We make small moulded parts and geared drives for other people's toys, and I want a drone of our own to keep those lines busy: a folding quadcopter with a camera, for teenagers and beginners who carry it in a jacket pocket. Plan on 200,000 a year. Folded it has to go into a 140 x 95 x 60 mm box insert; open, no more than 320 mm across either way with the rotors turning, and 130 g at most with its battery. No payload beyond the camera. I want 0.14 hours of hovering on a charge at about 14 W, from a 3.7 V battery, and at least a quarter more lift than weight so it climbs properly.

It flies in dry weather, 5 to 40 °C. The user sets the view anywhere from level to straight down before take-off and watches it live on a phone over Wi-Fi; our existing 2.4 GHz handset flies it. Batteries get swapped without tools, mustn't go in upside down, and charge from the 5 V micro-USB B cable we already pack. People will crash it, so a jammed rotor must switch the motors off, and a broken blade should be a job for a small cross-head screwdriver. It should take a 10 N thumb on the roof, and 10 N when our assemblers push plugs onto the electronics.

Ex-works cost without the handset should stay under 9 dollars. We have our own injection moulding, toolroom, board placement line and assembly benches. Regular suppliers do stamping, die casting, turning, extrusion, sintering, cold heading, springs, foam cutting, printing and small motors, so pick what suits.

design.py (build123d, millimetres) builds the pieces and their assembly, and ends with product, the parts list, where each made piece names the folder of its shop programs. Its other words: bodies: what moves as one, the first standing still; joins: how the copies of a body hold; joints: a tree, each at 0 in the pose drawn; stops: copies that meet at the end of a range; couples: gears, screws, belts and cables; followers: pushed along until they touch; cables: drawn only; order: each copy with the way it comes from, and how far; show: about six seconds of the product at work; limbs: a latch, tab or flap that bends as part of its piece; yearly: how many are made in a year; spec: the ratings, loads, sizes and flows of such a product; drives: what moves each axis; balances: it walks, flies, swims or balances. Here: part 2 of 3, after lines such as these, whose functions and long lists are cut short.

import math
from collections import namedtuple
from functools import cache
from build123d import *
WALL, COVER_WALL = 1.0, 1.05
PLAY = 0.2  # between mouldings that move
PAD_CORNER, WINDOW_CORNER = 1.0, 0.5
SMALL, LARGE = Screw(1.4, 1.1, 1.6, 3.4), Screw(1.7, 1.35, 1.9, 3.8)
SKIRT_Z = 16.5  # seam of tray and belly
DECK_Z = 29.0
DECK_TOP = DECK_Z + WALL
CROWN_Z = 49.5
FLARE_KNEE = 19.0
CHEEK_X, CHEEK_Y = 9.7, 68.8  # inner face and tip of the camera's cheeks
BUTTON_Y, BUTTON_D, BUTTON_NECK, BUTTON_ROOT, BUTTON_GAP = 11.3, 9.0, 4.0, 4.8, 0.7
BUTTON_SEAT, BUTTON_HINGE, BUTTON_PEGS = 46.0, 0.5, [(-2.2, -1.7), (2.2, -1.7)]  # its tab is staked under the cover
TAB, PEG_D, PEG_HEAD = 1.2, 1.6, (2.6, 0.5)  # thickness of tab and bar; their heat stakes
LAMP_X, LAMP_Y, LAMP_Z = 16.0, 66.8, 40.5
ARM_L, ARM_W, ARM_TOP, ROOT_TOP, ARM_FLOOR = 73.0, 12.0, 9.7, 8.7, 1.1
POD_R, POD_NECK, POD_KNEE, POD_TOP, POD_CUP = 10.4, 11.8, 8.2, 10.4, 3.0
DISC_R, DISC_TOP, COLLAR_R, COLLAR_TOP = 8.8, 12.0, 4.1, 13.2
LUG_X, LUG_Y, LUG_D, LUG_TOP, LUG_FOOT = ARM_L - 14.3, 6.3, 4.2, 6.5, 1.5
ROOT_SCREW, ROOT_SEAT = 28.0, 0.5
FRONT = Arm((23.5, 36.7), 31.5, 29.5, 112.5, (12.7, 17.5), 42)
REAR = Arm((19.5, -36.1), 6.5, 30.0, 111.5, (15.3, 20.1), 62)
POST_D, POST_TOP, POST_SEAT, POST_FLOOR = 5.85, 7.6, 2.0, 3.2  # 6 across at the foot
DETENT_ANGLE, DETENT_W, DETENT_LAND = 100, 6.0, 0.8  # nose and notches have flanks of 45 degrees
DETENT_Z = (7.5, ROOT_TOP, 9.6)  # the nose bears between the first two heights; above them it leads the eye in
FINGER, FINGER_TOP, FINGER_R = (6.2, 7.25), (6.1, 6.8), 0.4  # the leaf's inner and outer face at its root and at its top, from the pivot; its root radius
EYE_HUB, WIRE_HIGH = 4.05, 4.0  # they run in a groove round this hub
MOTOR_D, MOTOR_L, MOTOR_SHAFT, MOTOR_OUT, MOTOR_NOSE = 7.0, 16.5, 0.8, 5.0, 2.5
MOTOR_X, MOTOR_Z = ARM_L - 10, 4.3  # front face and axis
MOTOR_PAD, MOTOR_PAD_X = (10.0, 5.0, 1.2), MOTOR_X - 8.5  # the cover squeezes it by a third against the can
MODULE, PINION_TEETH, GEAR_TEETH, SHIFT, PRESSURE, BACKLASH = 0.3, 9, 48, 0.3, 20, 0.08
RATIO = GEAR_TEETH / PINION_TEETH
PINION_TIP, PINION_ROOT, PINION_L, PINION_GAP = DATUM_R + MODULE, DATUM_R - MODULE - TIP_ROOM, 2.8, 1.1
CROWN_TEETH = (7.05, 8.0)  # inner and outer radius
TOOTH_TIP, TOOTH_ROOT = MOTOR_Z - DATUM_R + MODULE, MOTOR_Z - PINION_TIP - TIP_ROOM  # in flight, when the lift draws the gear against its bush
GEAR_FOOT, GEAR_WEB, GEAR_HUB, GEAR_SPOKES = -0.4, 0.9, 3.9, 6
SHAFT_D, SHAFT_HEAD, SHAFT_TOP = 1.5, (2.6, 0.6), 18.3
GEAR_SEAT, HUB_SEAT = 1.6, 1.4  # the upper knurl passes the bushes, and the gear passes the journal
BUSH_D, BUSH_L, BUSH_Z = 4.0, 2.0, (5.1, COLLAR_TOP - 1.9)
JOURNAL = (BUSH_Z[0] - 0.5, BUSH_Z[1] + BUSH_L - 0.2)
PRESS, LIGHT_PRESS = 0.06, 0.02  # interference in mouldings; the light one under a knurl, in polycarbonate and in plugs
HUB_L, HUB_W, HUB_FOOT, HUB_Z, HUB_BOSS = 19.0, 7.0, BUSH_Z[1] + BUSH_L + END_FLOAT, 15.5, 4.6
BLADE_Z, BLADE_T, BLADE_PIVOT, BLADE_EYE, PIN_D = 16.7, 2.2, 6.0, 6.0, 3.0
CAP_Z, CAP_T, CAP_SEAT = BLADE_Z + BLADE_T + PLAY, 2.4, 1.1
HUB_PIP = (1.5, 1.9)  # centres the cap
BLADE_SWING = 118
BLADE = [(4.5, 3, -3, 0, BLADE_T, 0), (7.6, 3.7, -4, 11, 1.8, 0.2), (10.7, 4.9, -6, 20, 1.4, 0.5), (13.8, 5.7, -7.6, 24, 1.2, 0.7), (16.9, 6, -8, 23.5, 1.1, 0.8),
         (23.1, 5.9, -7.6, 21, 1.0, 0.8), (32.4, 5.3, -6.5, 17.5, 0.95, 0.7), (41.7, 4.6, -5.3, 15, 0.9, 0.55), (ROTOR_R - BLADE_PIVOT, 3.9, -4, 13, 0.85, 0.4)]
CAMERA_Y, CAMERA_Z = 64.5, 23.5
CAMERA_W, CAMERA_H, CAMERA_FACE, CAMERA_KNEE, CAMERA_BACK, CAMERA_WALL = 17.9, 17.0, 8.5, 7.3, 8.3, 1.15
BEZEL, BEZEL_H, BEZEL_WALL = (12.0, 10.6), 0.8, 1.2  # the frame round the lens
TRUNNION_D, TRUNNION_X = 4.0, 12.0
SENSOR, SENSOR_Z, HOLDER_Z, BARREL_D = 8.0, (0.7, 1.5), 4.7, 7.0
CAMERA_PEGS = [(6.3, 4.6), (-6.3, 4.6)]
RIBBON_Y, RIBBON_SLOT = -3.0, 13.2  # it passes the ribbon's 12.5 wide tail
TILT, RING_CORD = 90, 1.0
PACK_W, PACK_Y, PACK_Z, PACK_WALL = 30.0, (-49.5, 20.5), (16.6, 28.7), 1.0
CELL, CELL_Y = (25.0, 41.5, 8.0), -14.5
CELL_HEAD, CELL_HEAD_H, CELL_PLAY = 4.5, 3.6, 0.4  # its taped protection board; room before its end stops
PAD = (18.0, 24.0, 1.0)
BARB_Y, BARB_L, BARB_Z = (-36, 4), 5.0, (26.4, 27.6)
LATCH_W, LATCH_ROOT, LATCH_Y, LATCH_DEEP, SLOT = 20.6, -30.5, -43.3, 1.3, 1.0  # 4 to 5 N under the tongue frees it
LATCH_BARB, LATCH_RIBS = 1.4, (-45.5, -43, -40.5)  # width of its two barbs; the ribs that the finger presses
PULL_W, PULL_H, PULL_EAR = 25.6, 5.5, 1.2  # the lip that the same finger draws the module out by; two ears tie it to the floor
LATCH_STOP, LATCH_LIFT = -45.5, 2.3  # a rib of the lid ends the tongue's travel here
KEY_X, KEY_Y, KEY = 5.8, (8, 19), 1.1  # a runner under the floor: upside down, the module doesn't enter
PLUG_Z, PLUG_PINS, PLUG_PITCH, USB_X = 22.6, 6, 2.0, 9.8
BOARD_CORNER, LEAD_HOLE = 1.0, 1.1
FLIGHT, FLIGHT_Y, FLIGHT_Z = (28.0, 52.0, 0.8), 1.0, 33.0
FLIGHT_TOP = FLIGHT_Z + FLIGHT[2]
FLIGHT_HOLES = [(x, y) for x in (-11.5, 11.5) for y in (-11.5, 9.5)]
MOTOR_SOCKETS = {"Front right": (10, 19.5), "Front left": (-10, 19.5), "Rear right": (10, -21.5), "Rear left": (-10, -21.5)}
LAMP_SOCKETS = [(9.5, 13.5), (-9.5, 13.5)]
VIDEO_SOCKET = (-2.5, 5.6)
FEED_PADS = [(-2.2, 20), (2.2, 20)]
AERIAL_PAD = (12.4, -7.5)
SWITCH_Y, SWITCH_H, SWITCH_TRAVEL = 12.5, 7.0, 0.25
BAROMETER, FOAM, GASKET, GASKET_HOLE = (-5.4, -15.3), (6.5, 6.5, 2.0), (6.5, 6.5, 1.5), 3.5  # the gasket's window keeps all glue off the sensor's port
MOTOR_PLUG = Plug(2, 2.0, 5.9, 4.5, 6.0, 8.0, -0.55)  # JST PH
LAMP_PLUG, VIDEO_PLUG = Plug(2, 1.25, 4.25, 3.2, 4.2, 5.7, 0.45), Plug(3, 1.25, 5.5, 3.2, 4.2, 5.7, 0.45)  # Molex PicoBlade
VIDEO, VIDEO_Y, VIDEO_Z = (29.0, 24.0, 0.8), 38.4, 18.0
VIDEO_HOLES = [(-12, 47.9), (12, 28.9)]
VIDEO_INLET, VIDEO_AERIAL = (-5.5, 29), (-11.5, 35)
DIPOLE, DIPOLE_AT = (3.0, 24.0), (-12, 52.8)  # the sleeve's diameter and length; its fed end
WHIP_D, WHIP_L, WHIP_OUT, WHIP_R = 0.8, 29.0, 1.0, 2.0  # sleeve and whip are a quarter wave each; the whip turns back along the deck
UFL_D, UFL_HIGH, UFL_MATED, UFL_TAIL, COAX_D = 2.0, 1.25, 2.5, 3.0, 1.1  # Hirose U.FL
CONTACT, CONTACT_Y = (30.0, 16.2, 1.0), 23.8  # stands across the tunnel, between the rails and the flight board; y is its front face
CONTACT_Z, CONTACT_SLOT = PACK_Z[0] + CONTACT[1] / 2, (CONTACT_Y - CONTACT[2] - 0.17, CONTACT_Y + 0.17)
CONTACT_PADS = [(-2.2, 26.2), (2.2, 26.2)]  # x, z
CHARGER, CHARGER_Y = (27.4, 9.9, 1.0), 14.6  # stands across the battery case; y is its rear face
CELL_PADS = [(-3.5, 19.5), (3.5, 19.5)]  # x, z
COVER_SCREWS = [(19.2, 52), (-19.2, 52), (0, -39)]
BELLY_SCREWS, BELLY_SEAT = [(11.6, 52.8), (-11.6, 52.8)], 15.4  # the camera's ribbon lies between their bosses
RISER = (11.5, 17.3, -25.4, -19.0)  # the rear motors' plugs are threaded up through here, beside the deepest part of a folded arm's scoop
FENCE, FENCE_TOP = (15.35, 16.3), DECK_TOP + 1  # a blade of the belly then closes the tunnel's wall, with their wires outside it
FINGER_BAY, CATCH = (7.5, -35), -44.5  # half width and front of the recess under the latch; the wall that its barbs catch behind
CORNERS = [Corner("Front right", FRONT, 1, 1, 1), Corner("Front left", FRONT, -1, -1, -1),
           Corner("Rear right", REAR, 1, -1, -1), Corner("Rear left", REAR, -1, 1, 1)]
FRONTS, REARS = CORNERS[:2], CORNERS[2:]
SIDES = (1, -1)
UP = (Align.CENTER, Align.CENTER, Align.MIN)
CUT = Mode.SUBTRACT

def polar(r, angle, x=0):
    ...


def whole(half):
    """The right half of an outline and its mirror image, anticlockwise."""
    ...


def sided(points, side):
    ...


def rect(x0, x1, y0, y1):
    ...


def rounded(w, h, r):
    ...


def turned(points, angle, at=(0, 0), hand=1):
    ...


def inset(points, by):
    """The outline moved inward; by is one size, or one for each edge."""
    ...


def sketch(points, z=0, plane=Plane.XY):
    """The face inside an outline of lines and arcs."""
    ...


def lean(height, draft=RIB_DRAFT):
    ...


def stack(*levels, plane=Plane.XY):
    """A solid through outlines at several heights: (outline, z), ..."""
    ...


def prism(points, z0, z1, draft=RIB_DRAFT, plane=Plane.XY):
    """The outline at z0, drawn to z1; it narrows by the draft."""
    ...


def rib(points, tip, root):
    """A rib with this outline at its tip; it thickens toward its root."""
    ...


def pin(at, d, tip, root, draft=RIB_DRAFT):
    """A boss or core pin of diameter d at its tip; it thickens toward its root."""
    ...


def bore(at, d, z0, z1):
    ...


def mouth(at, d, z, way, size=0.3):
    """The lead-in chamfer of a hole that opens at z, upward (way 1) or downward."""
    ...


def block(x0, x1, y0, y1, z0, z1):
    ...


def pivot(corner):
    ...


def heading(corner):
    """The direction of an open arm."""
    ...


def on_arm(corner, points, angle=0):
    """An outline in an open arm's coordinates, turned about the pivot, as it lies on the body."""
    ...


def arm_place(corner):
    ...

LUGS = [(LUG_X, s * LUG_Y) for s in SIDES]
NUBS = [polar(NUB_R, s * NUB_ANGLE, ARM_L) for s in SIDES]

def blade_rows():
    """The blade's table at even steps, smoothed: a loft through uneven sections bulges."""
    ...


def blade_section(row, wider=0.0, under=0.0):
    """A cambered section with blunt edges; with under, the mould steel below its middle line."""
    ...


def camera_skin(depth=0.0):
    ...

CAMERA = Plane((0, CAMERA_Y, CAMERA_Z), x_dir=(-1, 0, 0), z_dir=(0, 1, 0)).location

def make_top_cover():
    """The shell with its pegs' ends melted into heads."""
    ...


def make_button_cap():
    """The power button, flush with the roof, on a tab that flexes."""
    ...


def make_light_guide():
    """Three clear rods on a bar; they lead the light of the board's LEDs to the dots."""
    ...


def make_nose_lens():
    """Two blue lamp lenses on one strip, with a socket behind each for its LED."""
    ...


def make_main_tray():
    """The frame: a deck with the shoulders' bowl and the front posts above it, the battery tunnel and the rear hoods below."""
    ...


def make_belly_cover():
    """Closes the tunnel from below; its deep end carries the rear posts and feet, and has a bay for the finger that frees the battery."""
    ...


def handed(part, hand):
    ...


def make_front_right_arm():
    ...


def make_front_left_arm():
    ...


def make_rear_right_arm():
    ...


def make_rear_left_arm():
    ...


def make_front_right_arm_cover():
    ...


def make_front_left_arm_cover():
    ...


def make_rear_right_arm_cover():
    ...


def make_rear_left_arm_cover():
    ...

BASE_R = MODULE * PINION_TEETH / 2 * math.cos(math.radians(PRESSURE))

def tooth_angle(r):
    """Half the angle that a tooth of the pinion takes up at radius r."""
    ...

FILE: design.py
@cache
def make_pinion():
    """Nine shifted teeth, pressed on the knurl of the motor's shaft; z as on the motor."""
    flank = [BASE_R, (BASE_R + PINION_TIP) / 2, PINION_TIP]
    with BuildPart() as pinion:
        with BuildSketch(Plane.XY.offset(PINION_GAP)):
            with BuildLine():
                for k in range(PINION_TEETH):
                    middle = 360 * k / PINION_TEETH
                    up, down = ([polar(r, middle + s * math.degrees(tooth_angle(r))) for r in flank] for s in (-1, 1))
                    root = math.degrees(tooth_angle(BASE_R))
                    Line(polar(PINION_ROOT, middle - root), up[0])
                    ThreePointArc(*up)
                    Line(up[-1], down[-1])
                    ThreePointArc(*down[::-1])
                    Polyline(down[0], polar(PINION_ROOT, middle + root), polar(PINION_ROOT, middle + 360 / PINION_TEETH - root))
            make_face()
            Circle((MOTOR_SHAFT - LIGHT_PRESS) / 2, mode=CUT)
        extrude(amount=PINION_L, dir=(0, 0, 1))
        add(mouth((0, 0), MOTOR_SHAFT - LIGHT_PRESS, PINION_GAP, -1, 0.15), mode=CUT)
    return pinion.part


def crown_tooth(r):
    """The section of a crown tooth at radius r: the rack that meshes with the pinion there."""
    rolling = r / RATIO
    slope = math.tan(math.acos(BASE_R / rolling))
    half = lambda z: math.pi * r / GEAR_TEETH - rolling * tooth_angle(rolling) - BACKLASH / 2 - (z - MOTOR_Z + rolling) * slope
    return [(-half(TOOTH_ROOT), TOOTH_ROOT), (half(TOOTH_ROOT), TOOTH_ROOT), (half(TOOTH_TIP), TOOTH_TIP), (-half(TOOTH_TIP), TOOTH_TIP)]


@cache
def make_crown_gear():
    """A light spoked wheel with 48 teeth on its face."""
    with BuildPart() as gear:
        with BuildSketch(Plane.XY.offset(GEAR_WEB)):
            Circle(CROWN_TEETH[1] + 0.15)
            Circle(CROWN_TEETH[0] - 0.35, mode=CUT)
            with PolarLocations(4.2, GEAR_SPOKES):
                Rectangle(5.6, 1.1)
        extrude(amount=TOOTH_ROOT - GEAR_WEB)
        add([pin((0, 0), GEAR_HUB - 0.1, BUSH_Z[0], GEAR_WEB), pin((0, 0), GEAR_HUB, GEAR_FOOT, GEAR_WEB, 0)])
        add([bore((0, 0), GEAR_SEAT - LIGHT_PRESS, GEAR_FOOT, BUSH_Z[0]), mouth((0, 0), GEAR_SEAT - LIGHT_PRESS, GEAR_FOOT, -1)], mode=CUT)
        tooth = stack(*((crown_tooth(r), r) for r in CROWN_TEETH), plane=Plane.YZ)
        with PolarLocations(0, GEAR_TEETH, 180 / GEAR_TEETH):
            add(tooth)
    return gear.part


def shaft_profile(journal=SHAFT_D, top=SHAFT_TOP):
    (head, high), (start, end), tip = SHAFT_HEAD, JOURNAL, HUB_SEAT / 2
    return [(0, GEAR_FOOT - high), (head / 2 - 0.2, GEAR_FOOT - high), (head / 2, GEAR_FOOT - high + 0.2), (head / 2, GEAR_FOOT), (GEAR_SEAT / 2, GEAR_FOOT),
            (GEAR_SEAT / 2, start - 0.2), (journal / 2, start), (journal / 2, end), (tip, end + 0.2), (tip, SHAFT_TOP - 0.3), (tip - 0.2 * (top - SHAFT_TOP + 0.3) / 0.3, top), (0, top)]


@cache
def make_rotor_shaft():
    """Its head takes the lift under the gear; its journal is ground, and so is its end, to length from the head."""
    with BuildPart() as shaft:
        revolve(sketch(shaft_profile(), plane=Plane.XZ), Axis.Z)  # both seats are knurled, and drawn plain
    return shaft.part


BLADE_PINS = [(s * BLADE_PIVOT, 0) for s in SIDES]


@cache
def make_hub():
    """Pressed on until the floor of its blind bore meets the shaft's end."""
    with BuildPart() as hub:
        with BuildSketch(Plane.XY.offset(HUB_Z)):
            SlotOverall(HUB_L, HUB_W)
        extrude(amount=BLADE_Z - HUB_Z)
        add([pin((0, 0), HUB_BOSS - 0.4, HUB_FOOT, HUB_Z, 5), bore((0, 0), HUB_BOSS, BLADE_Z, CAP_Z), *(bore(at, PIN_D, BLADE_Z, CAP_Z) for at in BLADE_PINS)])
        add(pin((0, 0), HUB_PIP[0] - 0.1, CAP_Z + HUB_PIP[1], CAP_Z, 1.5))
        add([bore((0, 0), HUB_SEAT - LIGHT_PRESS, HUB_FOOT, SHAFT_TOP), mouth((0, 0), HUB_SEAT - LIGHT_PRESS, HUB_FOOT, -1), *(bore(at, SMALL.pilot, HUB_Z, CAP_Z) for at in BLADE_PINS)], mode=CUT)
    return hub.part


@cache
def make_hub_cap():
    """Seats on the hub's pins, so that its screws leave the blades free."""
    with BuildPart() as cap:
        with BuildSketch(Plane.XY.offset(CAP_Z)):
            SlotOverall(HUB_L, HUB_W)
        extrude(amount=CAP_T)
        fillet(cap.edges().group_by(Axis.Z)[-1], 0.5)
        with BuildSketch(Plane.XY.offset(CAP_Z + CAP_SEAT)):
            with Locations(*BLADE_PINS):
                Circle(1.8)
            with Locations((2.5, 0), (-2.5, 0)):
                SlotOverall(4.4, 1.1, rotation=90)
        extrude(amount=CAP_T, mode=CUT)
        add([bore(at, SMALL.clear, CAP_Z, CAP_Z + CAP_T) for at in BLADE_PINS + [(0, 0)]], mode=CUT)
    return cap.part


@cache
def make_blade_a():
    """A folding blade of the clockwise rotors, about its pivot. It leads with -y."""
    tip, lead, trail = BLADE[-1][:3]
    with BuildPart() as blade:
        add(Solid.make_loft([blade_section(row) for row in blade_rows()]))
        add(prism([(0, BLADE_EYE / 2, 180), (0, -BLADE_EYE / 2), (BLADE[0][0], -BLADE_EYE / 2), (BLADE[0][0], BLADE_EYE / 2)], BLADE_Z, BLADE_Z + BLADE_T, 0))
        add(bore((0, 0), PIN_D + PLAY, BLADE_Z, CAP_Z), mode=CUT)
        add(prism([(tip - 3.5, -lead - 2), (tip + 0.1, 2 - trail), (tip + 2, 2 - trail), (tip + 2, -lead - 2)], HUB_FOOT, CAP_Z + CAP_T, 0), mode=CUT)  # raked tip
    return blade.part


@cache
def make_blade_b():
    return handed(make_blade_a(), -1)


# ---------------------------------------------------------------- camera
def half_trunnions(way):
    """Each half of the housing carries one half of both trunnions."""
    outline = [(-TRUNNION_D / 2, 0), (TRUNNION_D / 2, 0, 180)] if way > 0 else [(TRUNNION_D / 2, 0), (-TRUNNION_D / 2, 0, 180)]
    return [prism(outline, side * (CAMERA_W / 2 - 0.6), side * TRUNNION_X, 0, Plane.YZ) for side in SIDES]


@cache
def make_camera_front():
    inner = CAMERA_FACE - CAMERA_WALL
    with BuildPart() as front:
        add(camera_skin() - camera_skin(CAMERA_WALL))
        add(half_trunnions(1))
        frame = rounded(*BEZEL, 2)
        add(prism(frame, CAMERA_FACE, CAMERA_FACE + BEZEL_H, 15) - prism(inset(frame, BEZEL_WALL), CAMERA_FACE, CAMERA_FACE + BEZEL_H, -10))
        add(rib(rect(-5.1, 5.1, -5.1, 5.1), 2.4, inner + 0.1))  # pocket of the module
        add([rib(turned(rounded(3.6, 3.4, 1.2), 0, (x + math.copysign(0.25, x), y)), 0, inner + 0.1) for x, y in CAMERA_PEGS])
        add([rib(rounded(SENSOR + 0.15, SENSOR + 0.15, 0.3), HOLDER_Z, -1), pin((0, 0), BARREL_D + 0.15, CAMERA_FACE + 1, HOLDER_Z - 0.1)], mode=CUT)
        add([hole for at in CAMERA_PEGS for hole in (bore(at, 1.5, 0, 3.2), mouth(at, 1.5, 0, -1, 0.2))], mode=CUT)
    return front.part


def camera_back_skin(depth=0.0):
    barrel = Solid.make_cylinder(CAMERA_BACK - depth, 2 * CAMERA_W, Plane.YZ.offset(-CAMERA_W))
    return (barrel & prism(inset(rounded(CAMERA_W, CAMERA_H, 3), depth), 0, -CAMERA_H)).solid()


@cache
def make_camera_back():
    """A barrel about the tilt axis, so that no gap opens as the camera tilts."""
    inside = camera_back_skin(WALL / 2)
    with BuildPart() as back:
        add(camera_back_skin() - camera_back_skin(CAMERA_WALL))
        add(half_trunnions(-1))
        add([rib(turned(rounded(3.6, 3.4, 1.2), 0, (x + math.copysign(0.25, x), y)), 0, -CAMERA_H) & inside for x, y in CAMERA_PEGS])
        add([bore(at, 1.5 + LIGHT_PRESS, 0, 2.6) for at in CAMERA_PEGS])
        add(rib(rect(-2.5, 2.5, 0, 1), SENSOR_Z[0], -CAMERA_H) & inside.fuse(block(-3, 3, -1, 2, -1, 1)))  # holds the module in its pocket
        add(rib(rect(-RIBBON_SLOT / 2, RIBBON_SLOT / 2, RIBBON_Y - 0.7, RIBBON_Y + 0.7), -CAMERA_H / 2, 0), mode=CUT)
    return back.part


# ---------------------------------------------------------------- battery module
def pack_outline():
    x, (rear, front) = PACK_W / 2, PACK_Y
    return whole([(x - 1, rear), (x, rear + 1), (x, front - 0.8), (x - 0.8, front)])


def barb_windows():
    return [block(side * (PACK_W / 2 - PACK_WALL - 0.1), side * 40, y - BARB_L / 2 - 0.2, y + BARB_L / 2 + 0.2, BARB_Z[0] - 0.2, BARB_Z[1] + 0.05) for side in SIDES for y in BARB_Y]


PORTS = [(0, PLUG_PINS * PLUG_PITCH + 0.4, 2.6), (USB_X, 3.8, 8.6)]  # x, width and height: for the battery socket, and for the micro-USB B plug that charges the module once it is out


def port_notches():
    return [rib(rect(x - w / 2, x + w / 2, PACK_Y[1] - PACK_WALL - 0.3, PACK_Y[1] + 1), PLUG_Z - h / 2, PACK_Z[1] + 1) for x, w, h in PORTS]


def cell_stop(y, way, tip, root, long, webs):
    """A rib across an end of the cell, which faces it from y; its webs run from there the other way."""
    return [rib(rect(-10, 10, y, y + way * PACK_WALL), tip, root), *(rib(rect(x - PACK_WALL / 2, x + PACK_WALL / 2, y + way * 0.4, y + way * long), tip, root) for x in webs)]


CELL_FRONT, CELL_REAR = CELL_Y + CELL[1] / 2 - CELL_HEAD + CELL_PLAY, CELL_Y - CELL[1] / 2 - CELL_PLAY  # the front stops bear on the pouch's shoulder, above and below its protection board
CELL_Z = PACK_Z[0] + PACK_WALL + PAD[2]
CELL_MIDDLE = CELL_Z + CELL[2] / 2


@cache
def make_battery_case():
    floor, top = PACK_Z[0] + PACK_WALL, PACK_Z[1]
    inner, half, tip = PACK_W / 2 - PACK_WALL, LATCH_W / 2, PACK_Y[0] + 2.4
    with BuildPart() as case:
        add(prism(pack_outline(), top, PACK_Z[0]))
        add(prism(inset(pack_outline(), PACK_WALL), top, floor), mode=CUT)
        add([prism(rect(x - 0.6, x + 0.6, PACK_Y[0] - 0.45, PACK_Y[0] + 0.5), top, floor + 2) for x in range(-9, 10, 3)])  # grip
        for side in SIDES:
            for y in (-44, -16, CHARGER_Y - 0.75, CHARGER_Y + CHARGER[2] + 0.75):  # ledges of the lid; the last two hold the board
                add(rib(sided(rect(inner - 1.1, inner + 0.3, y - 0.5, y + 0.5), side), top - PACK_WALL, floor))
        add(cell_stop(CELL_FRONT, 1, CELL_MIDDLE - CELL_HEAD_H / 2 - 0.3, floor, 3.5, (-7, 0, 7)))
        add(barb_windows() + port_notches(), mode=CUT)
        add(prism([(PACK_Y[1] - 1.5, PACK_Z[0]), (PACK_Y[1], PACK_Z[0]), (PACK_Y[1], PACK_Z[0] + 0.6)], -PACK_W, PACK_W, 0, Plane.YZ), mode=CUT)  # lead-in under the nose
        # Latch: a tongue of the floor, with two barbs that catch in the belly. A finger presses its ribs up and draws the lip behind them.
        add(block(-half - SLOT, half + SLOT, tip - SLOT, LATCH_ROOT, PACK_Z[0], floor) - block(-half, half, tip, LATCH_ROOT, PACK_Z[0], floor), mode=CUT)
        barb = [(LATCH_Y, PACK_Z[0]), (LATCH_Y, PACK_Z[0] - LATCH_DEEP), (LATCH_Y + 0.5, PACK_Z[0] - LATCH_DEEP), (LATCH_Y + 3.3, PACK_Z[0])]
        add([prism(barb, side * (half - LATCH_BARB), side * half, 0, Plane.YZ) for side in SIDES])
        add([prism(rect(1 - FINGER_BAY[0], FINGER_BAY[0] - 1, y - 0.5, y + 0.5), PACK_Z[0], PACK_Z[0] - 1, 8) for y in LATCH_RIBS])
        outer, ear = PULL_W / 2, PULL_W / 2 - PULL_EAR
        add(prism(whole([(outer, PACK_Y[0] + lean(top - PACK_Z[0])), (outer, tip), (ear, tip), (ear, tip - SLOT)]), PACK_Z[0], PACK_Z[0] - PULL_H))
        add(rib(rect(KEY_X - KEY / 2, KEY_X + KEY / 2, *KEY_Y), PACK_Z[0] - KEY, PACK_Z[0]))
    return case.part


@cache
def make_battery_lid():
    """Lies inside the case's rim; four barbs snap into the case's windows. Its ribs stop the cell at both ends."""
    top, edge = PACK_Z[1], PACK_W / 2 - PACK_WALL - 0.1
    barb = [(edge - 0.9, top - PACK_WALL), (edge - 0.9, BARB_Z[0]), (edge, BARB_Z[0]), (edge + 0.7, BARB_Z[1] - 0.3), (edge + 0.7, BARB_Z[1]), (edge, BARB_Z[1]), (edge, top - PACK_WALL)]
    with BuildPart() as lid:
        add(prism(inset(pack_outline(), PACK_WALL + 0.1), top - PACK_WALL, top, 0))
        add([prism(sided(barb, side), -y - BARB_L / 2, -y + BARB_L / 2, 0, Plane.XZ) for side in SIDES for y in BARB_Y])
        add(rib(rect(-2.5, 2.5, LATCH_STOP - 0.5, LATCH_STOP + 0.5), PACK_Z[0] + PACK_WALL + LATCH_LIFT, top - PACK_WALL))
        add(cell_stop(CELL_FRONT, 1, CELL_MIDDLE + CELL_HEAD_H / 2 + 0.3, top - PACK_WALL, 3.5, (-7, 0, 7)))
        add(cell_stop(CELL_REAR, -1, CELL_Z + 2, top - PACK_WALL, CELL_REAR - LATCH_STOP, (0,)))
        for x, w, h in PORTS:  # tabs that close the notches over the ports
            add(prism(rect(x - w / 2 + 0.1, x + w / 2 - 0.1, PACK_Y[1] - PACK_WALL - 0.15, PACK_Y[1]), top, PLUG_Z + h / 2))
    return lid.part


def pad(size, window=0):
    with BuildPart() as part:
        with BuildSketch():
            RectangleRounded(size[0], size[1], PAD_CORNER)
            if window:
                RectangleRounded(window, window, WINDOW_CORNER, mode=CUT)
        extrude(amount=size[2])
    return part.part


def make_cell_pad():
    return pad(PAD)


def make_motor_pad():
    return pad(MOTOR_PAD)


def make_barometer_gasket():
    """Double-sided foam tape round the sensor."""
    return pad(GASKET, GASKET_HOLE)


def make_barometer_foam():
    """Open-cell foam without glue, which lies on the gasket, 0.5 clear of the sensor."""
    return pad(FOAM)


# ---------------------------------------------------------------- boards, bare
def row(at, count, pitch):
    return [(at[0] + (k - (count - 1) / 2) * pitch, at[1]) for k in range(count)]


def socket_turn(side):
    """Pin 1 of a motor's or lamp's socket, its plus, is the outer one."""
    return 90 + 90 * side


def bare_board(size, holes, centre=0):
    """holes: diameter and places, with y counted so that the board's middle lies at centre."""
    with BuildPart() as board:
        with BuildSketch():
            RectangleRounded(size[0], size[1], BOARD_CORNER)
            for d, places in holes:
                with Locations(*[(x, y - centre) for x, y in places]):
                    Circle(d / 2, mode=CUT)
        extrude(amount=size[2])
    return board.part


def make_flight_board():
    motor_pins = [p for at in MOTOR_SOCKETS.values() for p in row(at, 2, MOTOR_PLUG.pitch)]
    small_pins = [p for at in LAMP_SOCKETS for p in row(at, 2, LAMP_PLUG.pitch)] + row(VIDEO_SOCKET, 3, VIDEO_PLUG.pitch)
    return bare_board(FLIGHT, [(SMALL.clear, FLIGHT_HOLES), (0.75, motor_pins), (0.5, small_pins + [AERIAL_PAD]), (LEAD_HOLE, FEED_PADS)], FLIGHT_Y)


def make_video_board():
    return bare_board(VIDEO, [(SMALL.clear, VIDEO_HOLES), (0.5, row(VIDEO_INLET, 3, VIDEO_PLUG.pitch))], VIDEO_Y)


def make_contact_board():
    return bare_board(CONTACT, [(0.8, row((0, PLUG_Z), PLUG_PINS, PLUG_PITCH)), (LEAD_HOLE, CONTACT_PADS)], CONTACT_Z)


def make_charger_board():
    return bare_board(CHARGER, [(0.8, row((0, PLUG_Z), PLUG_PINS, PLUG_PITCH)), (LEAD_HOLE, CELL_PADS)], PLUG_Z)


# ---------------------------------------------------------------- bought parts
def make_screw(size, length):
    """Pan-head screw for plastics, cross recess."""
    r, head, high = size.d / 2, 0.95 * size.d, 0.83 * size.d
    with BuildPart() as screw:
        revolve(sketch([(0, -length), (0.15, -length), (r, 0.8 * size.d - length), (r, 0), (head, 0), (head, 0.55 * high, 60), (0.65 * head, high), (0, high)], plane=Plane.XZ), Axis.Z)
        add([prism(turned(rect(-0.6 * head, 0.6 * head, -0.2, 0.2), angle), high, high / 2.5, 8) for angle in (0, 90)], mode=CUT)
    return screw.part


def make_motor_can():
    with BuildPart() as can:
        add(bore((0, 0), MOTOR_D, -MOTOR_L, 0))
        fillet(can.edges().group_by(Axis.Z)[-1], 0.4)
        add(bore((0, 0), MOTOR_NOSE, 0, 0.5))
        add([bore((0, 0), MOTOR_D - 1, -MOTOR_L, 0.4 - MOTOR_L), bore((0, 0), MOTOR_SHAFT + 0.06, 2 - MOTOR_L, 0.5)], mode=CUT)
    return can.part


def make_motor_shaft():
    with BuildPart() as shaft:
        add(bore((0, 0), MOTOR_SHAFT, 3 - MOTOR_L, MOTOR_OUT))  # its knurl is drawn plain
        chamfer(shaft.edges().group_by(Axis.Z)[-1], 0.1)
    return shaft.part


def make_bush():
    with BuildPart() as bush:
        Cylinder(BUSH_D / 2, BUSH_L, align=UP)
        Hole((SHAFT_D + 0.04) / 2)
        chamfer(bush.edges().filter_by(GeomType.CIRCLE), 0.1)
    return bush.part


def make_lamp():
    """LED 3, its leads cropped."""
    with BuildPart() as lamp:
        revolve(sketch([(0, 0), (1.9, 0), (1.9, 1), (1.5, 1), (1.5, 3.66, 90), (0, 5.16)], plane=Plane.XZ), Axis.Z)
        add([block(x - 0.25, x + 0.25, -0.25, 0.25, -4, 0) for x in (-1.25, 1.25)])
    return lamp.part


def make_friction_ring():
    with BuildPart() as ring:
        Torus((TRUNNION_D + RING_CORD) / 2, RING_CORD / 2)
    return ring.part


def make_camera_sensor():
    with BuildPart() as sensor:
        add(block(-SENSOR / 2, SENSOR / 2, -SENSOR / 2, SENSOR / 2, *SENSOR_Z))
    return sensor.part


def make_camera_holder():
    with BuildPart() as holder:
        add(prism(rounded(SENSOR, SENSOR, 0.4), SENSOR_Z[1], HOLDER_Z, 0))
        add(bore((0, 0), BARREL_D - 1, SENSOR_Z[1], HOLDER_Z), mode=CUT)
    return holder.part


def make_camera_lens():
    with BuildPart() as lens:
        r, top = BARREL_D / 2, CAMERA_FACE + 0.3
        revolve(sketch([(0, 2.5), (r - 0.5, 2.5), (r - 0.5, HOLDER_Z), (r, HOLDER_Z), (r, top), (r - 0.6, top), (1.5, top - 0.8, 35), (0, top - 0.35)], plane=Plane.XZ), Axis.Z)
    return lens.part


def make_cell():
    with BuildPart() as cell:
        add(block(-CELL[0] / 2, CELL[0] / 2, -CELL[1] / 2, CELL[1] / 2 - CELL_HEAD, 0, CELL[2]))
        fillet(cell.edges().filter_by(Axis.Y), 2.4)
    return cell.part


def make_cell_protection():
    with BuildPart() as board:
        add(block(1 - CELL[0] / 2, CELL[0] / 2 - 1, CELL[1] / 2 - CELL_HEAD, CELL[1] / 2, (CELL[2] - CELL_HEAD_H) / 2, (CELL[2] + CELL_HEAD_H) / 2))
        fillet(board.faces().sort_by(Axis.Y)[-1].edges(), 0.5)
    return board.part


def pins(count, pitch, side, z0, z1):
    return [block(x - side / 2, x + side / 2, -side / 2, side / 2, z0, z1) for x, _ in row((0, 0), count, pitch)]


def make_battery_header():
    with BuildPart() as header:
        Box(PLUG_PINS * PLUG_PITCH, 2, 2, align=UP)
        add(pins(PLUG_PINS, PLUG_PITCH, 0.5, -2, 6))
    return header.part


def make_battery_socket():
    with BuildPart() as socket:
        Box(PLUG_PINS * PLUG_PITCH, 2, 4.3, align=UP)
        add(pins(PLUG_PINS, PLUG_PITCH, 0.5, -2, 0))
        add(pins(PLUG_PINS, PLUG_PITCH, 0.75, 0.3, 4.3), mode=CUT)
    return socket.part


def plug_outline(kind):
    """A plug with its key on the -y side."""
    x, y = kind.long / 2 - 0.5, kind.wide / 2 - 0.5
    return turned(whole([(0.5, -y - 0.5), (0.5, -y), (x, -y), (x, y)]), 0, (0, kind.offset))


def make_socket(kind):
    with BuildPart() as socket:
        with Locations((0, kind.offset)):
            Box(kind.long, kind.wide, kind.high, align=UP)
        add(prism(plug_outline(kind), 1, kind.high, 0), mode=CUT)
        add(pins(kind.poles, kind.pitch, kind.pitch / 4, -2, 0))  # cropped after soldering
    return socket.part


def make_plug(kind):
    x, y = kind.long / 2, kind.wide / 2 - 0.5
    with BuildPart() as plug:
        add([prism(inset(plug_outline(kind), -LIGHT_PRESS), 1, kind.high, 0), block(-x, x, kind.offset - y, kind.offset + y, kind.high, kind.mated)])
    return plug.part


def make_switch_body():
    leg = [(2.7, 1), (3.4, 1), (3.4, 0), (4.5, 0), (4.5, 0.3), (3.7, 0.3), (3.7, 1.3), (2.7, 1.3)]
    with BuildPart() as body:
        Box(6, 6, 3.5, align=UP)
        add(bore((0, 0), 3.7, 2.2, 3.5), mode=CUT)
        add([prism(sided(leg, side), y - 0.35, y + 0.35, 0, Plane.XZ) for side in SIDES for y in (-2.25, 2.25)])
    return body.part


def make_switch_button():
    with BuildPart() as button:
        add(bore((0, 0), 3.5, 2.7, SWITCH_H))
        chamfer(button.edges().group_by(Axis.Z)[-1], 0.15)
    return button.part


def make_dipole():
    """The Wi-Fi aerial: a sleeve and a whip on the end of its coaxial lead."""
    (d, sleeve), knee = DIPOLE, DIPOLE[1] + WHIP_OUT + WHIP_R
    leg = WHIP_L - WHIP_OUT - WHIP_R * (math.pi / 2 - 1)
    with BuildPart() as dipole:
        with BuildLine(Plane.YZ) as way:
            FilletPolyline((0, sleeve), (0, knee), (-leg, knee), radius=WHIP_R)
        with BuildSketch(Plane.XY.offset(sleeve)):
            Circle(WHIP_D / 2)
        sweep(path=way.line)
        add(bore((0, 0), d, 0, sleeve))
    return dipole.part


def make_aerial_socket():
    with BuildPart() as socket:
        Box(2.6, 2.6, 0.35, align=UP)
        add(bore((0, 0), UFL_D, 0, UFL_HIGH))
        chamfer(socket.edges().group_by(Axis.Z)[-1], 0.15)
    return socket.part


def make_aerial_plug():
    with BuildPart() as plug:
        add([bore((0, 0), UFL_D + 0.8, 0.5, UFL_MATED), block(-0.75, 0.75, 0, UFL_TAIL, UFL_MATED - 1.4, UFL_MATED)])
        add(bore((0, 0), UFL_D - LIGHT_PRESS, 0, UFL_HIGH), mode=CUT)
    return plug.part


# ---------------------------------------------------------------- places
FLIP = Rot(180, 0, 0)  # a screw that is driven from below
FLIGHT_PLACE, VIDEO_PLACE = Pos(0, FLIGHT_Y, FLIGHT_Z), Pos(0, VIDEO_Y, VIDEO_Z)
CONTACT_PLACE = Plane((0, CONTACT_Y, CONTACT_Z), x_dir=(1, 0, 0), z_dir=(0, -1, 0)).location
CHARGER_PLACE = Plane((0, CHARGER_Y, PLUG_Z), x_dir=(-1, 0, 0), z_dir=(0, 1, 0)).location
VIDEO_TOP = VIDEO_Z + VIDEO[2]
SWITCH_PLACE = Pos(0, SWITCH_Y, FLIGHT_TOP)
MOTOR_PLUGS = [Location((*MOTOR_SOCKETS[c.name], FLIGHT_TOP), (0, 0, socket_turn(c.side))) for c in CORNERS]
LAMP_PLUGS = [Location((*at, FLIGHT_TOP), (0, 0, socket_turn(side))) for side, at in zip(SIDES, LAMP_SOCKETS)]
VIDEO_PLUGS = [Pos(*VIDEO_SOCKET, FLIGHT_TOP), Pos(*VIDEO_INLET, VIDEO_TOP)]


def motor_place(corner):
    return arm_place(corner) * Location((MOTOR_X, 0, MOTOR_Z), (0, 90, 0))


def rotor_place(corner):
    return arm_place(corner) * Location((ARM_L, 0, 0), (0, 0, 90))


def blade_places(corner):
    return [rotor_place(corner) * Rot(0, 0, angle) * Pos(BLADE_PIVOT, 0, 0) for angle in (0, 180)]


def arm_screw_places(corner):
    return [arm_place(corner) * Pos(*at, z) * FLIP for at, z in [(LUGS[0], -LUG_FOOT), (LUGS[1], -LUG_FOOT), ((ROOT_SCREW, 0), ROOT_SEAT)]]


if __name__ == "__main__":
    can, motor_shaft, bush, lamp, ring = make_motor_can(), make_motor_shaft(), make_bush(), make_lamp(), make_friction_ring()
    short_screw, arm_screw, leg_screw, body_screw = make_screw(SMALL, 4), make_screw(SMALL, 5), make_screw(SMALL, 6), make_screw(LARGE, 6)
    motor_socket, lamp_socket, video_socket = (make_socket(kind) for kind in (MOTOR_PLUG, LAMP_PLUG, VIDEO_PLUG))
    motor_plug, lamp_plug, video_plug = (make_plug(kind) for kind in (MOTOR_PLUG, LAMP_PLUG, VIDEO_PLUG))
    front_right, front_left, rear_right, rear_left = (arm_place(c) for c in CORNERS)
    assembly = Compound(children=[
        Location() * make_main_tray(),  # Main tray-1
        Location() * make_top_cover(),  # Top cover-1
        Location() * make_belly_cover(),  # Belly cover-1
        Location() * make_button_cap(),  # Button cap-1
        Location() * make_light_guide(),  # Light guide-1
        Location() * make_nose_lens(),  # Nose lens-1
        *[Location((side * LAMP_X, LAMP_Y, LAMP_Z), (-90, 0, 0)) * lamp for side in SIDES],  # Lamp
        *[Pos(*at, FRONT.z + POST_SEAT) * FLIP * body_screw for at in [pivot(c) for c in FRONTS] + COVER_SCREWS],  # Body screw
        *[Pos(*pivot(c), REAR.z + POST_SEAT) * FLIP * body_screw for c in REARS],  # Body screw
        *[Pos(*at, BELLY_SEAT) * FLIP * body_screw for at in BELLY_SCREWS],  # Body screw
        front_right * make_front_right_arm(),  # Front right arm-1
        front_left * make_front_left_arm(),  # Front left arm-1
        rear_right * make_rear_right_arm(),  # Rear right arm-1
        rear_left * make_rear_left_arm(),  # Rear left arm-1
        front_right * make_front_right_arm_cover(),  # Front right arm cover-1
        front_left * make_front_left_arm_cover(),  # Front left arm cover-1
        rear_right * make_rear_right_arm_cover(),  # Rear right arm cover-1
        rear_left * make_rear_left_arm_cover(),  # Rear left arm cover-1
        *[place * arm_screw for c in CORNERS for place in arm_screw_places(c)],  # Arm screw
        *[arm_place(c) * Pos(*at, -POD_CUP) * FLIP * leg_screw for c in FRONTS for at in NUBS],  # Leg screw
        *[arm_place(c) * Pos(MOTOR_PAD_X, 0, 0) * make_motor_pad() for c in CORNERS],  # Motor pad
        *[motor_place(c) * can for c in CORNERS],  # Motor can
        *[motor_place(c) * motor_shaft for c in CORNERS],  # Motor shaft
        *[motor_place(c) * make_pinion() for c in CORNERS],  # Pinion
        *[rotor_place(c) * Pos(0, 0, z) * bush for c in CORNERS for z in BUSH_Z],  # Bush
        *[rotor_place(c) * make_crown_gear() for c in CORNERS],  # Crown gear
        *[rotor_place(c) * make_rotor_shaft() for c in CORNERS],  # Rotor shaft
        *[rotor_place(c) * make_hub() for c in CORNERS],  # Hub
        *[rotor_place(c) * make_hub_cap() for c in CORNERS],  # Hub cap
        *[rotor_place(c) * Pos(*at, CAP_Z + CAP_SEAT) * short_screw for c in CORNERS for at in BLADE_PINS],  # Hub screw
        *[place * make_blade_a() for c in CORNERS if c.spin < 0 for place in blade_places(c)],  # Blade A
        *[place * make_blade_b() for c in CORNERS if c.spin > 0 for place in blade_places(c)],  # Blade B
        CAMERA * make_camera_front(),  # Camera front-1
        CAMERA * make_camera_back(),  # Camera back-1
        CAMERA * make_camera_sensor(),  # Camera sensor-1
        CAMERA * make_camera_holder(),  # Camera lens holder-1
        CAMERA * make_camera_lens(),  # Camera lens-1
        *[Location((side * (CAMERA_W / 2 + CHEEK_X + 0.1) / 2, CAMERA_Y, CAMERA_Z), (0, 90, 0)) * ring for side in SIDES],  # Friction ring
        FLIGHT_PLACE * make_flight_board(),  # Flight board-1
        VIDEO_PLACE * make_video_board(),  # Video board-1
        *[Pos(*at, FLIGHT_TOP) * short_screw for at in FLIGHT_HOLES],  # Board screw
        *[Pos(*at, VIDEO_Z) * FLIP * short_screw for at in VIDEO_HOLES],  # Board screw
        SWITCH_PLACE * make_switch_body(),  # Switch body-1
        SWITCH_PLACE * make_switch_button(),  # Switch button-1
        Pos(*BAROMETER, FLIGHT_TOP) * make_barometer_gasket(),  # Barometer gasket-1
        Pos(*BAROMETER, FLIGHT_TOP + GASKET[2]) * make_barometer_foam(),  # Barometer foam-1
        *[place * motor_socket for place in MOTOR_PLUGS],  # Motor socket
        *[place * motor_plug for place in MOTOR_PLUGS],  # Motor plug
        *[place * lamp_socket for place in LAMP_PLUGS],  # Lamp socket
        *[place * lamp_plug for place in LAMP_PLUGS],  # Lamp plug
        *[place * video_socket for place in VIDEO_PLUGS],  # Video socket
        *[place * video_plug for place in VIDEO_PLUGS],  # Video plug
        Location((*DIPOLE_AT, DECK_TOP + DIPOLE[0] / 2), (0, 90, 0)) * make_dipole(),  # Aerial-1
        Pos(*VIDEO_AERIAL, VIDEO_TOP) * make_aerial_socket(),  # Aerial socket-1
        Pos(*VIDEO_AERIAL, VIDEO_TOP) * make_aerial_plug(),  # Aerial plug-1
        CONTACT_PLACE * make_contact_board(),  # Contact board-1
        CONTACT_PLACE * Pos(0, PLUG_Z - CONTACT_Z, CONTACT[2]) * make_battery_header(),  # Battery header-1
        Location() * make_battery_case(),  # Battery case-1
        Location() * make_battery_lid(),  # Battery lid-1
        Pos(0, CELL_Y, CELL_Z - PAD[2]) * make_cell_pad(),  # Cell pad-1

        Pos(0, CELL_Y, CELL_Z) * make_cell(),  # Cell-1
        Pos(0, CELL_Y, CELL_Z) * make_cell_protection(),  # Cell protection-1
        CHARGER_PLACE * make_charger_board(),  # Charger board-1
        CHARGER_PLACE * Pos(0, 0, CHARGER[2]) * make_battery_socket(),  # Battery socket-1
    ])


# ---------------------------------------------------------------- the product
GREY, BLACK, WHITE = "#4a4b4e plastic", "#2b2c2e plastic", "white plastic"
CONTACTS = "tinned phosphor bronze in PA6"
ABOVE, BELOW, AHEAD, BEHIND = [0, 0, 1], [0, 0, -1], [0, 1, 0], [0, -1, 0]
MOTOR = "coreless motor 7 x 16.5, knurled shaft 0.8, 3.7 V, 55000 rpm"
CAMERA_MODULE = "camera module OV2640 on a 24-way ribbon, 2.8 V 0.15 W"
LIPO = "lithium polymer pouch cell 802540, 3.7 V, 650 mAh, 25 C, with protection board and thermistor"
SWITCH = "tactile switch 6 x 6 x 7, surface mount, 1.6 N"
BUTTON_PUSH, LATCH_PUSH = 1.7, 8.4  # degrees, until the switch bottoms, and until the tongue meets its stop with the battery free
# A motor has 0.46 ohm and 0.64 N mm/A; its wires, switch and shunt add 0.12 ohm, and the cell with its protection and plug 0.07.
# At full thrust it takes 1.53 A at 3.03 V, which a cell of 3.7 V at rest still gives under 6.6 A. A hover, at 5500 rpm, takes 77% duty and 4 A in all.
TOP_SPEED = 6500  # rpm of a rotor: 0.39 N of thrust each, 1.4 times the weight in all
STOWED = {FRONT: (32, 70, -114), REAR: (-20, 116, -64)}  # turn of a right rotor and of its two blades before the arm folds


def made(name, material, finish, **more):
    return {name: {"folder": name.lower().replace(" ", "_"), "material": material, "finish": finish, **more}}


def bought(name, sold_as, material, finish, grams):
    return {name: {"bought": sold_as, "material": material, "finish": finish, "grams": grams}}


def copies(name, *numbers):
    return [f"{name}-{n}" for n in numbers]


def put(names, way, travel):
    return {"put": [names] if isinstance(names, str) else names, "from": list(way), "travel": travel}


def spot(place, *local):
    return [round(v, 3) for v in (place * Pos(*local)).position]


def aim(place, *local):
    return [round(a - b, 4) for a, b in zip((place * Pos(*local)).position, place.position)]


def wire(d, colour, *points):
    return {"d": d, "finish": f"{colour} plastic", "through": [[body, list(at), list(way)] for body, at, way in points]}


def motor_wire(corner, pole, colour):
    """From the motor along the arm, round the eye's hub and with a loop of slack to its plug."""
    place, hand, side, body = arm_place(corner), corner.hand, corner.side, f"{corner.name.lower()} arm"
    z, groove = 1.7 + 0.55 * pole, EYE_HUB + 0.48
    inside = [((MOTOR_X - MOTOR_L + 0.4, 0, MOTOR_Z + 1.2 * pole), (-1, 0)), ((41, -0.5, 3.6 + 0.9 * pole), (-1, -0.2)), ((ROOT_SCREW, -3, z + 1.1), (-1, 0)), ((13, -0.2, z), (-1, 0)),
              ((*polar(groove, -48), z), polar(1, -138)), ((*polar(groove, -92), z), polar(1, -182)), ((-3, -6.1, z), polar(1, 228))]
    points = [(body, spot(place, x, hand * y, high), aim(place, dx, hand * dy, 0)) for (x, y, high), (dx, dy) in inside]
    x, y = MOTOR_SOCKETS[corner.name]
    plug, top, z = abs(x) + pole * MOTOR_PLUG.pitch / 2, FLIGHT_TOP + MOTOR_PLUG.mated, z + corner.arm.z
    if corner.arm is FRONT:
        outside = [((20.5, 27.6, z), (-1, 0.1, 0)), ((14, 33, z), (-0.7, 0.7, 0)), ((plug, 35.5, z + 3), (0, 0, 1)), ((plug, 29, top + 1.2), (0, -1, 0.3)), ((plug, y + 2.4, top + 2.4), (0, -1, 0))]
    else:
        lane, duct = (RISER[2] + RISER[3] - pole) / 2, (FENCE[1] + RISER[1]) / 2  # it rises outside the fence, and its slack lies in the hood
        outside = [((17.2, lane - 0.8, z + 4), (0, 0.1, 1)), ((17.4, lane, SKIRT_Z - 0.5), (0.3, 0, 1)), ((20, lane - 2, FLARE_KNEE + 2.5), ABOVE), ((duct, lane, DECK_Z - 1), ABOVE), ((duct, lane, FENCE_TOP), ABOVE),
                   ((plug + 1, y - 4.6, top - 1.5), (-0.3, 0, 1)), ((plug, y - 2.3, top + 2.3), (0, 1, 0))]
    points += [("frame", (side * p[0], *p[1:]), (side * w[0], *w[1:])) for p, w in outside + [((plug, y, top), BELOW)]]
    return wire(0.7, colour, *points)


def lamp_wire(side, pole, colour):
    x, y = LAMP_SOCKETS[0]
    x, top = x + pole * LAMP_PLUG.pitch / 2, FLIGHT_TOP + LAMP_PLUG.mated
    way = [((x, y, top), ABOVE), ((x, y + 5, 45.4), AHEAD), ((x + 2, 42, 44), (0.15, 1, -0.1)), ((LAMP_X + 1.25 * pole, LAMP_Y - 4, LAMP_Z), AHEAD)]
    return wire(0.6, colour, *[("frame", (side * p[0], *p[1:]), (side * w[0], *w[1:])) for p, w in way])


def video_wire(pole, colour):
    dx, top = pole * VIDEO_PLUG.pitch, VIDEO_PLUG.mated
    (x0, y0), (x1, y1) = VIDEO_SOCKET, VIDEO_INLET
    return wire(0.6, colour, ("frame", (x0 + dx, y0, FLIGHT_TOP + top), ABOVE), ("frame", (x1 + dx, 12.5, 44), AHEAD), ("frame", (x1 + dx, 22, 44), AHEAD),
                ("frame", (x1 + dx, y1, 37), BELOW), ("frame", (x1 + dx, y1, VIDEO_TOP + top), BELOW))


def feed_wire(k, colour):
    (x, z), y, r = CONTACT_PADS[k], FEED_PADS[k][1], 5.8
    return wire(1.6, colour, ("frame", (x, CONTACT_Y, z), AHEAD), ("frame", (x, CONTACT_Y + r, z + r), ABOVE), ("frame", (x, CONTACT_Y + r, FLIGHT_TOP), ABOVE),
                ("frame", (x, (CONTACT_Y + r + y) / 2, FLIGHT_TOP + (CONTACT_Y + r - y) / 2), BEHIND), ("frame", (x, y, FLIGHT_TOP), BELOW))


def coax():
    """From the U.FL plug, up through the deck's window and round to the aerial's sleeve."""
    (x, y), (end, across), r = VIDEO_AERIAL, DIPOLE_AT, 3.4
    low, high = VIDEO_TOP + UFL_MATED - 0.7, DECK_TOP + DIPOLE[0] / 2
    way = [((x, y + UFL_TAIL, low), AHEAD), ((x, y + UFL_TAIL + r, low + r), ABOVE), ((x, y + UFL_TAIL + r, DECK_Z), ABOVE), ((x - 1.5, y + UFL_TAIL + 2 * r, high + 1), (-0.5, 1, 0)),
           ((end - r, across - r, high), AHEAD), ((end, across, high), (1, 0, 0))]
    return wire(COAX_D, "black", *[("frame", at, along) for at, along in way])


def cell_wire(k, colour):
    x, z = CELL_PADS[k]
    return wire(1.6, colour, ("battery", (x, CELL_Y + CELL[1] / 2, CELL_MIDDLE - 1), AHEAD), ("battery", (x, CHARGER_Y, z), AHEAD))


pieces = {
    **made("Main tray", "ABS", "#3b3c3f plastic"), **made("Top cover", "ABS", "#56575a plastic", set=True), **made("Belly cover", "ABS", "#3b3c3f plastic"),
    **made("Button cap", "ABS", "#56575a plastic"), **made("Light guide", "PC", "#35d6f0 plastic"), **made("Nose lens", "PC", "#1c2fa0 plastic"),
    **{k: v for c in CORNERS for end in ("arm", "arm cover") for k, v in made(f"{c.name} {end}", "ABS", GREY).items()},
    **made("Pinion", "PA6", WHITE), **made("Crown gear", "acetal (POM)", WHITE), **made("Rotor shaft", "stainless steel 304", "steel"),
    **made("Hub", "ABS", GREY), **made("Hub cap", "ABS", GREY), **made("Blade A", "PP", GREY), **made("Blade B", "PP", GREY),
    **made("Camera front", "ABS", BLACK), **made("Camera back", "ABS", BLACK), **made("Battery case", "ABS", BLACK), **made("Battery lid", "ABS", BLACK),
    **made("Cell pad", "foam", "black foam"), **made("Motor pad", "foam", "black foam"), **made("Barometer gasket", "foam", "black foam"), **made("Barometer foam", "foam", "black foam"),
    **{k: v for name in ("Flight", "Video", "Contact", "Charger") for k, v in made(f"{name} board", "FR4", "green").items()},
    "Body screw": {"bought": "TAPPING 1.7x6"}, "Arm screw": {"bought": "TAPPING 1.4x5"}, "Leg screw": {"bought": "TAPPING 1.4x6"},
    "Hub screw": {"bought": "TAPPING 1.4x4"}, "Board screw": {"bought": "TAPPING 1.4x4"},
    "Lamp": {"bought": "LED 3", "finish": "clear"}, "Friction ring": {"bought": "ORING 4x1"},
    **bought("Motor can", MOTOR, "steel, nickel plated", "nickel", 2.55), **bought("Motor shaft", MOTOR, "stainless steel", "steel", 0.07),
    **bought("Bush", "sintered bronze bush 1.5 x 4 x 2", "sintered bronze SINT-A50, oil-soaked", "bronze", 0.14),
    **bought("Camera sensor", CAMERA_MODULE, "silicon on polyimide", "yellow tape", 0.2), **bought("Camera lens holder", CAMERA_MODULE, "PC", "black plastic", 0.15),
    **bought("Camera lens", CAMERA_MODULE, "PC", "#10131c plastic", 0.3),
    **bought("Cell", LIPO, "foil pouch, lithium polymer", "silver foil", 16), **bought("Cell protection", LIPO, "circuit board under polyimide tape", "yellow tape", 0.6),
    **bought("Switch body", SWITCH, "PA6", "black plastic", 0.25), **bought("Switch button", SWITCH, "acetal", "grey plastic", 0.06),
    **bought("Motor socket", "JST PH connector header, 2 poles, 2 A", CONTACTS, WHITE, 0.12), **bought("Motor plug", "JST PH connector plug, 2 poles, 2 A", CONTACTS, WHITE, 0.08),
    **bought("Lamp socket", "PicoBlade connector header, 2 poles, 1 A", CONTACTS, WHITE, 0.05), **bought("Lamp plug", "PicoBlade connector plug, 2 poles, 1 A", CONTACTS, WHITE, 0.04),
    **bought("Video socket", "PicoBlade connector header, 3 poles, 1 A", CONTACTS, WHITE, 0.06), **bought("Video plug", "PicoBlade connector plug, 3 poles, 1 A", CONTACTS, WHITE, 0.05),
    **bought("Battery header", "battery connector, 6 pins 0.5 square at 2 mm pitch, 3 A each", "brass in PBT", "black plastic", 0.17),
    **bought("Battery socket", "battery connector socket, 6 ways at 2 mm pitch, 3 A each", "phosphor bronze in PBT", "black plastic", 0.14),
    **bought("Aerial", "sleeve dipole aerial 2.4 GHz on a coaxial lead", "brass in shrink sleeve", "black plastic", 0.6),
    **bought("Aerial socket", "U.FL coaxial connector socket", "gilded brass in LCP", "gold", 0.02), **bought("Aerial plug", "U.FL coaxial connector plug", "gilded phosphor bronze in PBT", "gold", 0.05),
}

bodies = {"frame": ["Main tray-1"],
          "camera": ["Camera front-1", "Camera back-1", "Camera sensor-1", "Camera lens holder-1", "Camera lens-1", "Friction ring-1", "Friction ring-2"],
          "battery": ["Battery case-1", "Battery lid-1", "Cell pad-1", "Cell-1", "Cell protection-1", "Charger board-1", "Battery socket-1"],
          "switch": ["Switch button-1"]}
joins = [["Top cover-1", "Light guide-1", "stake"], ["Top cover-1", "Button cap-1", "stake"],
         ["Lamp-1", "Nose lens-1", "press"], ["Lamp-2", "Nose lens-1", "press"],  # a rib of the tray keeps each in its socket
         ["Camera front-1", "Camera back-1", "press"],  # the rings and the tray's slots keep the halves together
         ["Battery lid-1", "Battery case-1", "snap"],
         ["Cell pad-1", "Battery case-1", "glue"], ["Cell-1", "Cell pad-1", "glue"], ["Barometer gasket-1", "Flight board-1", "glue"], ["Barometer foam-1", "Barometer gasket-1", "glue"],  # self-adhesive foam
         ["Cell protection-1", "Cell-1", "glue"],  # sold with the cell, welded to its tabs and taped
         ["Aerial-1", "Main tray-1", "glue"], ["Aerial socket-1", "Video board-1", "solder"], ["Aerial plug-1", "Aerial socket-1", "press"],
         ["Battery socket-1", "Charger board-1", "solder"], ["Battery header-1", "Contact board-1", "solder"], ["Video socket-2", "Video board-1", "solder"],
         *([name, "Flight board-1", "solder"] for name in ["Switch body-1", "Video socket-1", *copies("Motor socket", 1, 2, 3, 4), *copies("Lamp socket", 1, 2)]),
         *([f"{kind} plug-{n}", f"{kind} socket-{n}", "press"] for kind, count in (("Motor", 4), ("Lamp", 2), ("Video", 2)) for n in range(1, count + 1))]  # friction locks that a hand pulls apart
joints = [
    {"name": "camera tilt", "type": "hinge", "on": "frame", "moves": "camera", "at": [0, CAMERA_Y, CAMERA_Z], "axis": [-1, 0, 0], "range": [0, TILT], "holds_by": ["Friction ring-1", "Main tray-1"]},
    {"name": "battery", "type": "slide", "on": "frame", "moves": "battery", "at": [0, 0, PLUG_Z], "axis": BEHIND, "range": [0, PACK_Y[1] - PACK_Y[0]], "comes_out": True, "after": {"latch": LATCH_PUSH}},
    {"name": "switch", "type": "slide", "on": "frame", "moves": "switch", "at": [0, SWITCH_Y, FLIGHT_TOP + SWITCH_H], "axis": BELOW, "range": [0, SWITCH_TRAVEL]},
]
limbs = [
    {"name": "button", "of": "Button cap-1", "box": [[-BUTTON_D, BUTTON_HINGE + 0.1, FLIGHT_TOP], [BUTTON_D, BUTTON_Y + BUTTON_D, CROWN_Z]],
     "at": [0, BUTTON_HINGE + 0.1, BUTTON_SEAT - TAB / 2], "axis": [-1, 0, 0], "range": [0, BUTTON_PUSH]},
    {"name": "latch", "of": "Battery case-1", "box": [[-(LATCH_W + SLOT) / 2, PACK_Y[0] + 1.9, PACK_Z[0] - 3], [(LATCH_W + SLOT) / 2, LATCH_ROOT, PACK_Z[0] + PACK_WALL + 0.3]], "at": [0, LATCH_ROOT, PACK_Z[0] + PACK_WALL / 2], "axis": [-1, 0, 0], "range": [0, LATCH_PUSH]},
]
followers = [{"joint": "switch", "between": ["Switch button-1", "button"], "toward": -1}]
stops = [{"joint": "camera tilt", "at": 0, "between": ["Camera front-1", "Main tray-1"]}, {"joint": "camera tilt", "at": TILT, "between": ["Camera front-1", "Belly cover-1"]},
         {"joint": "battery", "at": 0, "between": ["Battery case-1", "Main tray-1"]}]
couples, drives, arm_groups, motor_wires = [], [], [], []
blade_count = {"A": 0, "B": 0}

for n, c in enumerate(CORNERS, 1):
    name, upper, lower = c.name.lower(), f"{c.name} arm-1", f"{c.name} arm cover-1"
    shell, kind = "Main tray-1" if c.arm is FRONT else "Belly cover-1", "A" if c.spin < 0 else "B"
    blades = copies(f"Blade {kind}", blade_count[kind] + 1, blade_count[kind] + 2)
    blade_count[kind] += 2
    bushes, hub_screws, arm_screws = copies("Bush", 2 * n - 1, 2 * n), copies("Hub screw", 2 * n - 1, 2 * n), copies("Arm screw", 3 * n - 2, 3 * n - 1, 3 * n)
    arm_screws += copies("Leg screw", 2 * n - 1, 2 * n) if c.arm is FRONT else []
    can, foam, spindle, pinion, gear, shaft, hub, cap = (f"{piece}-{n}" for piece in ("Motor can", "Motor pad", "Motor shaft", "Pinion", "Crown gear", "Rotor shaft", "Hub", "Hub cap"))
    bodies |= {f"{name} arm": [upper, lower, can, foam, *bushes, *arm_screws], f"{name} motor": [spindle, pinion], f"{name} rotor": [shaft, gear, hub, cap, *hub_screws],
               f"{name} blade 1": blades[:1], f"{name} blade 2": blades[1:]}
    joins += [[bushes[0], upper, "press"], [bushes[1], upper, "press"],  # gear and hub keep them on their shoulders
              [can, upper, "press"], [foam, lower, "glue"], [pinion, spindle, "press"], [gear, shaft, "press"], [hub, shaft, "press"]]

    # The fold, its stops and its detent. A front arm folds after the rear arm of its side.
    stowed = {}
    for other in [c] + [r for r in REARS if c.arm is FRONT and r.side == c.side]:
        turn, first, second = STOWED[other.arm]
        swings = (first, second) if c.side > 0 else (-second, -first)
        stowed |= {f"{other.name.lower()} rotor": turn * c.side * other.spin, **{f"{other.name.lower()} blade {k}": swings[k - 1] for k in (1, 2)}}
        stowed |= {f"{other.name.lower()} fold": other.arm.fold} if other != c else {}
    joints.append({"name": f"{name} fold", "type": "hinge", "on": "frame", "moves": f"{name} arm", "at": [*pivot(c), c.arm.z], "axis": [0, 0, -c.hand], "range": [0, c.arm.fold],
                   "after": stowed, "holds_by": [shell, upper], "lifted": True})
    stops += [{"joint": f"{name} fold", "at": end, "between": [upper, shell]} for end in (0, c.arm.fold)]
    leaf = on_arm(c, rect(FINGER_TOP[0] - 0.03, FINGER[1] + 0.1, -DETENT_W / 2, DETENT_W / 2), DETENT_ANGLE)
    root = on_arm(c, [(sum(FINGER) / 2, 0)], DETENT_ANGLE)[0]
    limbs.append({"name": f"{name} detent", "of": shell, "at": [*root[:2], c.arm.z - 0.9], "axis": [*polar(1, heading(c) + c.hand * DETENT_ANGLE + 90), 0], "range": [0, 5.4],
                  "box": [[pick(p[0] for p in leaf), pick(p[1] for p in leaf), c.arm.z + z] for pick, z in ((min, -0.9), (max, DETENT_Z[2] + 0.1))]})
    followers.append({"joint": f"{name} detent", "between": [f"{name} detent", upper], "toward": -1})

    # The rotor, its motor and its blades
    outward = aim(motor_place(c), 0, 0, 1)
    joints += [{"name": f"{name} rotor", "type": "hinge", "on": f"{name} arm", "moves": f"{name} rotor", "at": spot(rotor_place(c), 0, 0, COLLAR_TOP), "axis": [0, 0, c.spin]},
               {"name": f"{name} motor", "type": "hinge", "on": f"{name} arm", "moves": f"{name} motor", "at": spot(motor_place(c), 0, 0, 0), "axis": outward}]
    for k, place in enumerate(blade_places(c), 1):
        joints.append({"name": f"{name} blade {k}", "type": "hinge", "on": f"{name} rotor", "moves": f"{name} blade {k}", "at": spot(place, 0, 0, BLADE_Z), "axis": ABOVE, "range": [-BLADE_SWING, BLADE_SWING], "holds_by": "load"})
        stops += [{"joint": f"{name} blade {k}", "at": end * BLADE_SWING, "between": [blades[k - 1], hub]} for end in SIDES]
    couples.append({"follows": f"{name} motor", "drive": f"{name} rotor", "ratio": -c.spin * RATIO, "between": [pinion, gear]})
    # Rated: the rotor's drag at full thrust, 1.53 A. Peak: at the 2 A to which the controller holds each motor.
    drives.append({"joint": f"{name} rotor", "by": [can, spindle], "rated": 0.0039, "peak": 0.0052, "speed": 6 * TOP_SPEED})
    motor_wires += [motor_wire(c, pole, colour) for pole, colour in zip(SIDES, ("red", "blue") if c.spin > 0 else ("white", "black"))]

    arm_groups += [
        {"group": f"{name} motor", "steps": [{"put": [can, spindle]}, put(pinion, outward, 6)]},
        {"group": f"{name} gear", "steps": [{"put": [shaft]}, put(gear, ABOVE, 24)]},
        {"group": f"{name} cover", "steps": [{"put": [lower]}, put(foam, ABOVE, 4)]},
        {"group": f"{name} arm", "steps": [{"put": [upper]}, put(bushes[0], BELOW, 10), put(bushes[1], ABOVE, 4), put(f"@{name} motor", BELOW, 10), put(f"@{name} gear", BELOW, 24),
                                           put(hub, ABOVE, 10),  # while the arm is still open, with the shaft's head on an anvil
                                           put(f"@{name} cover", BELOW, 6), put(arm_screws, BELOW, 8), put(blades, ABOVE, 10), put(cap, ABOVE, 5), put(hub_screws, ABOVE, 7)]}]
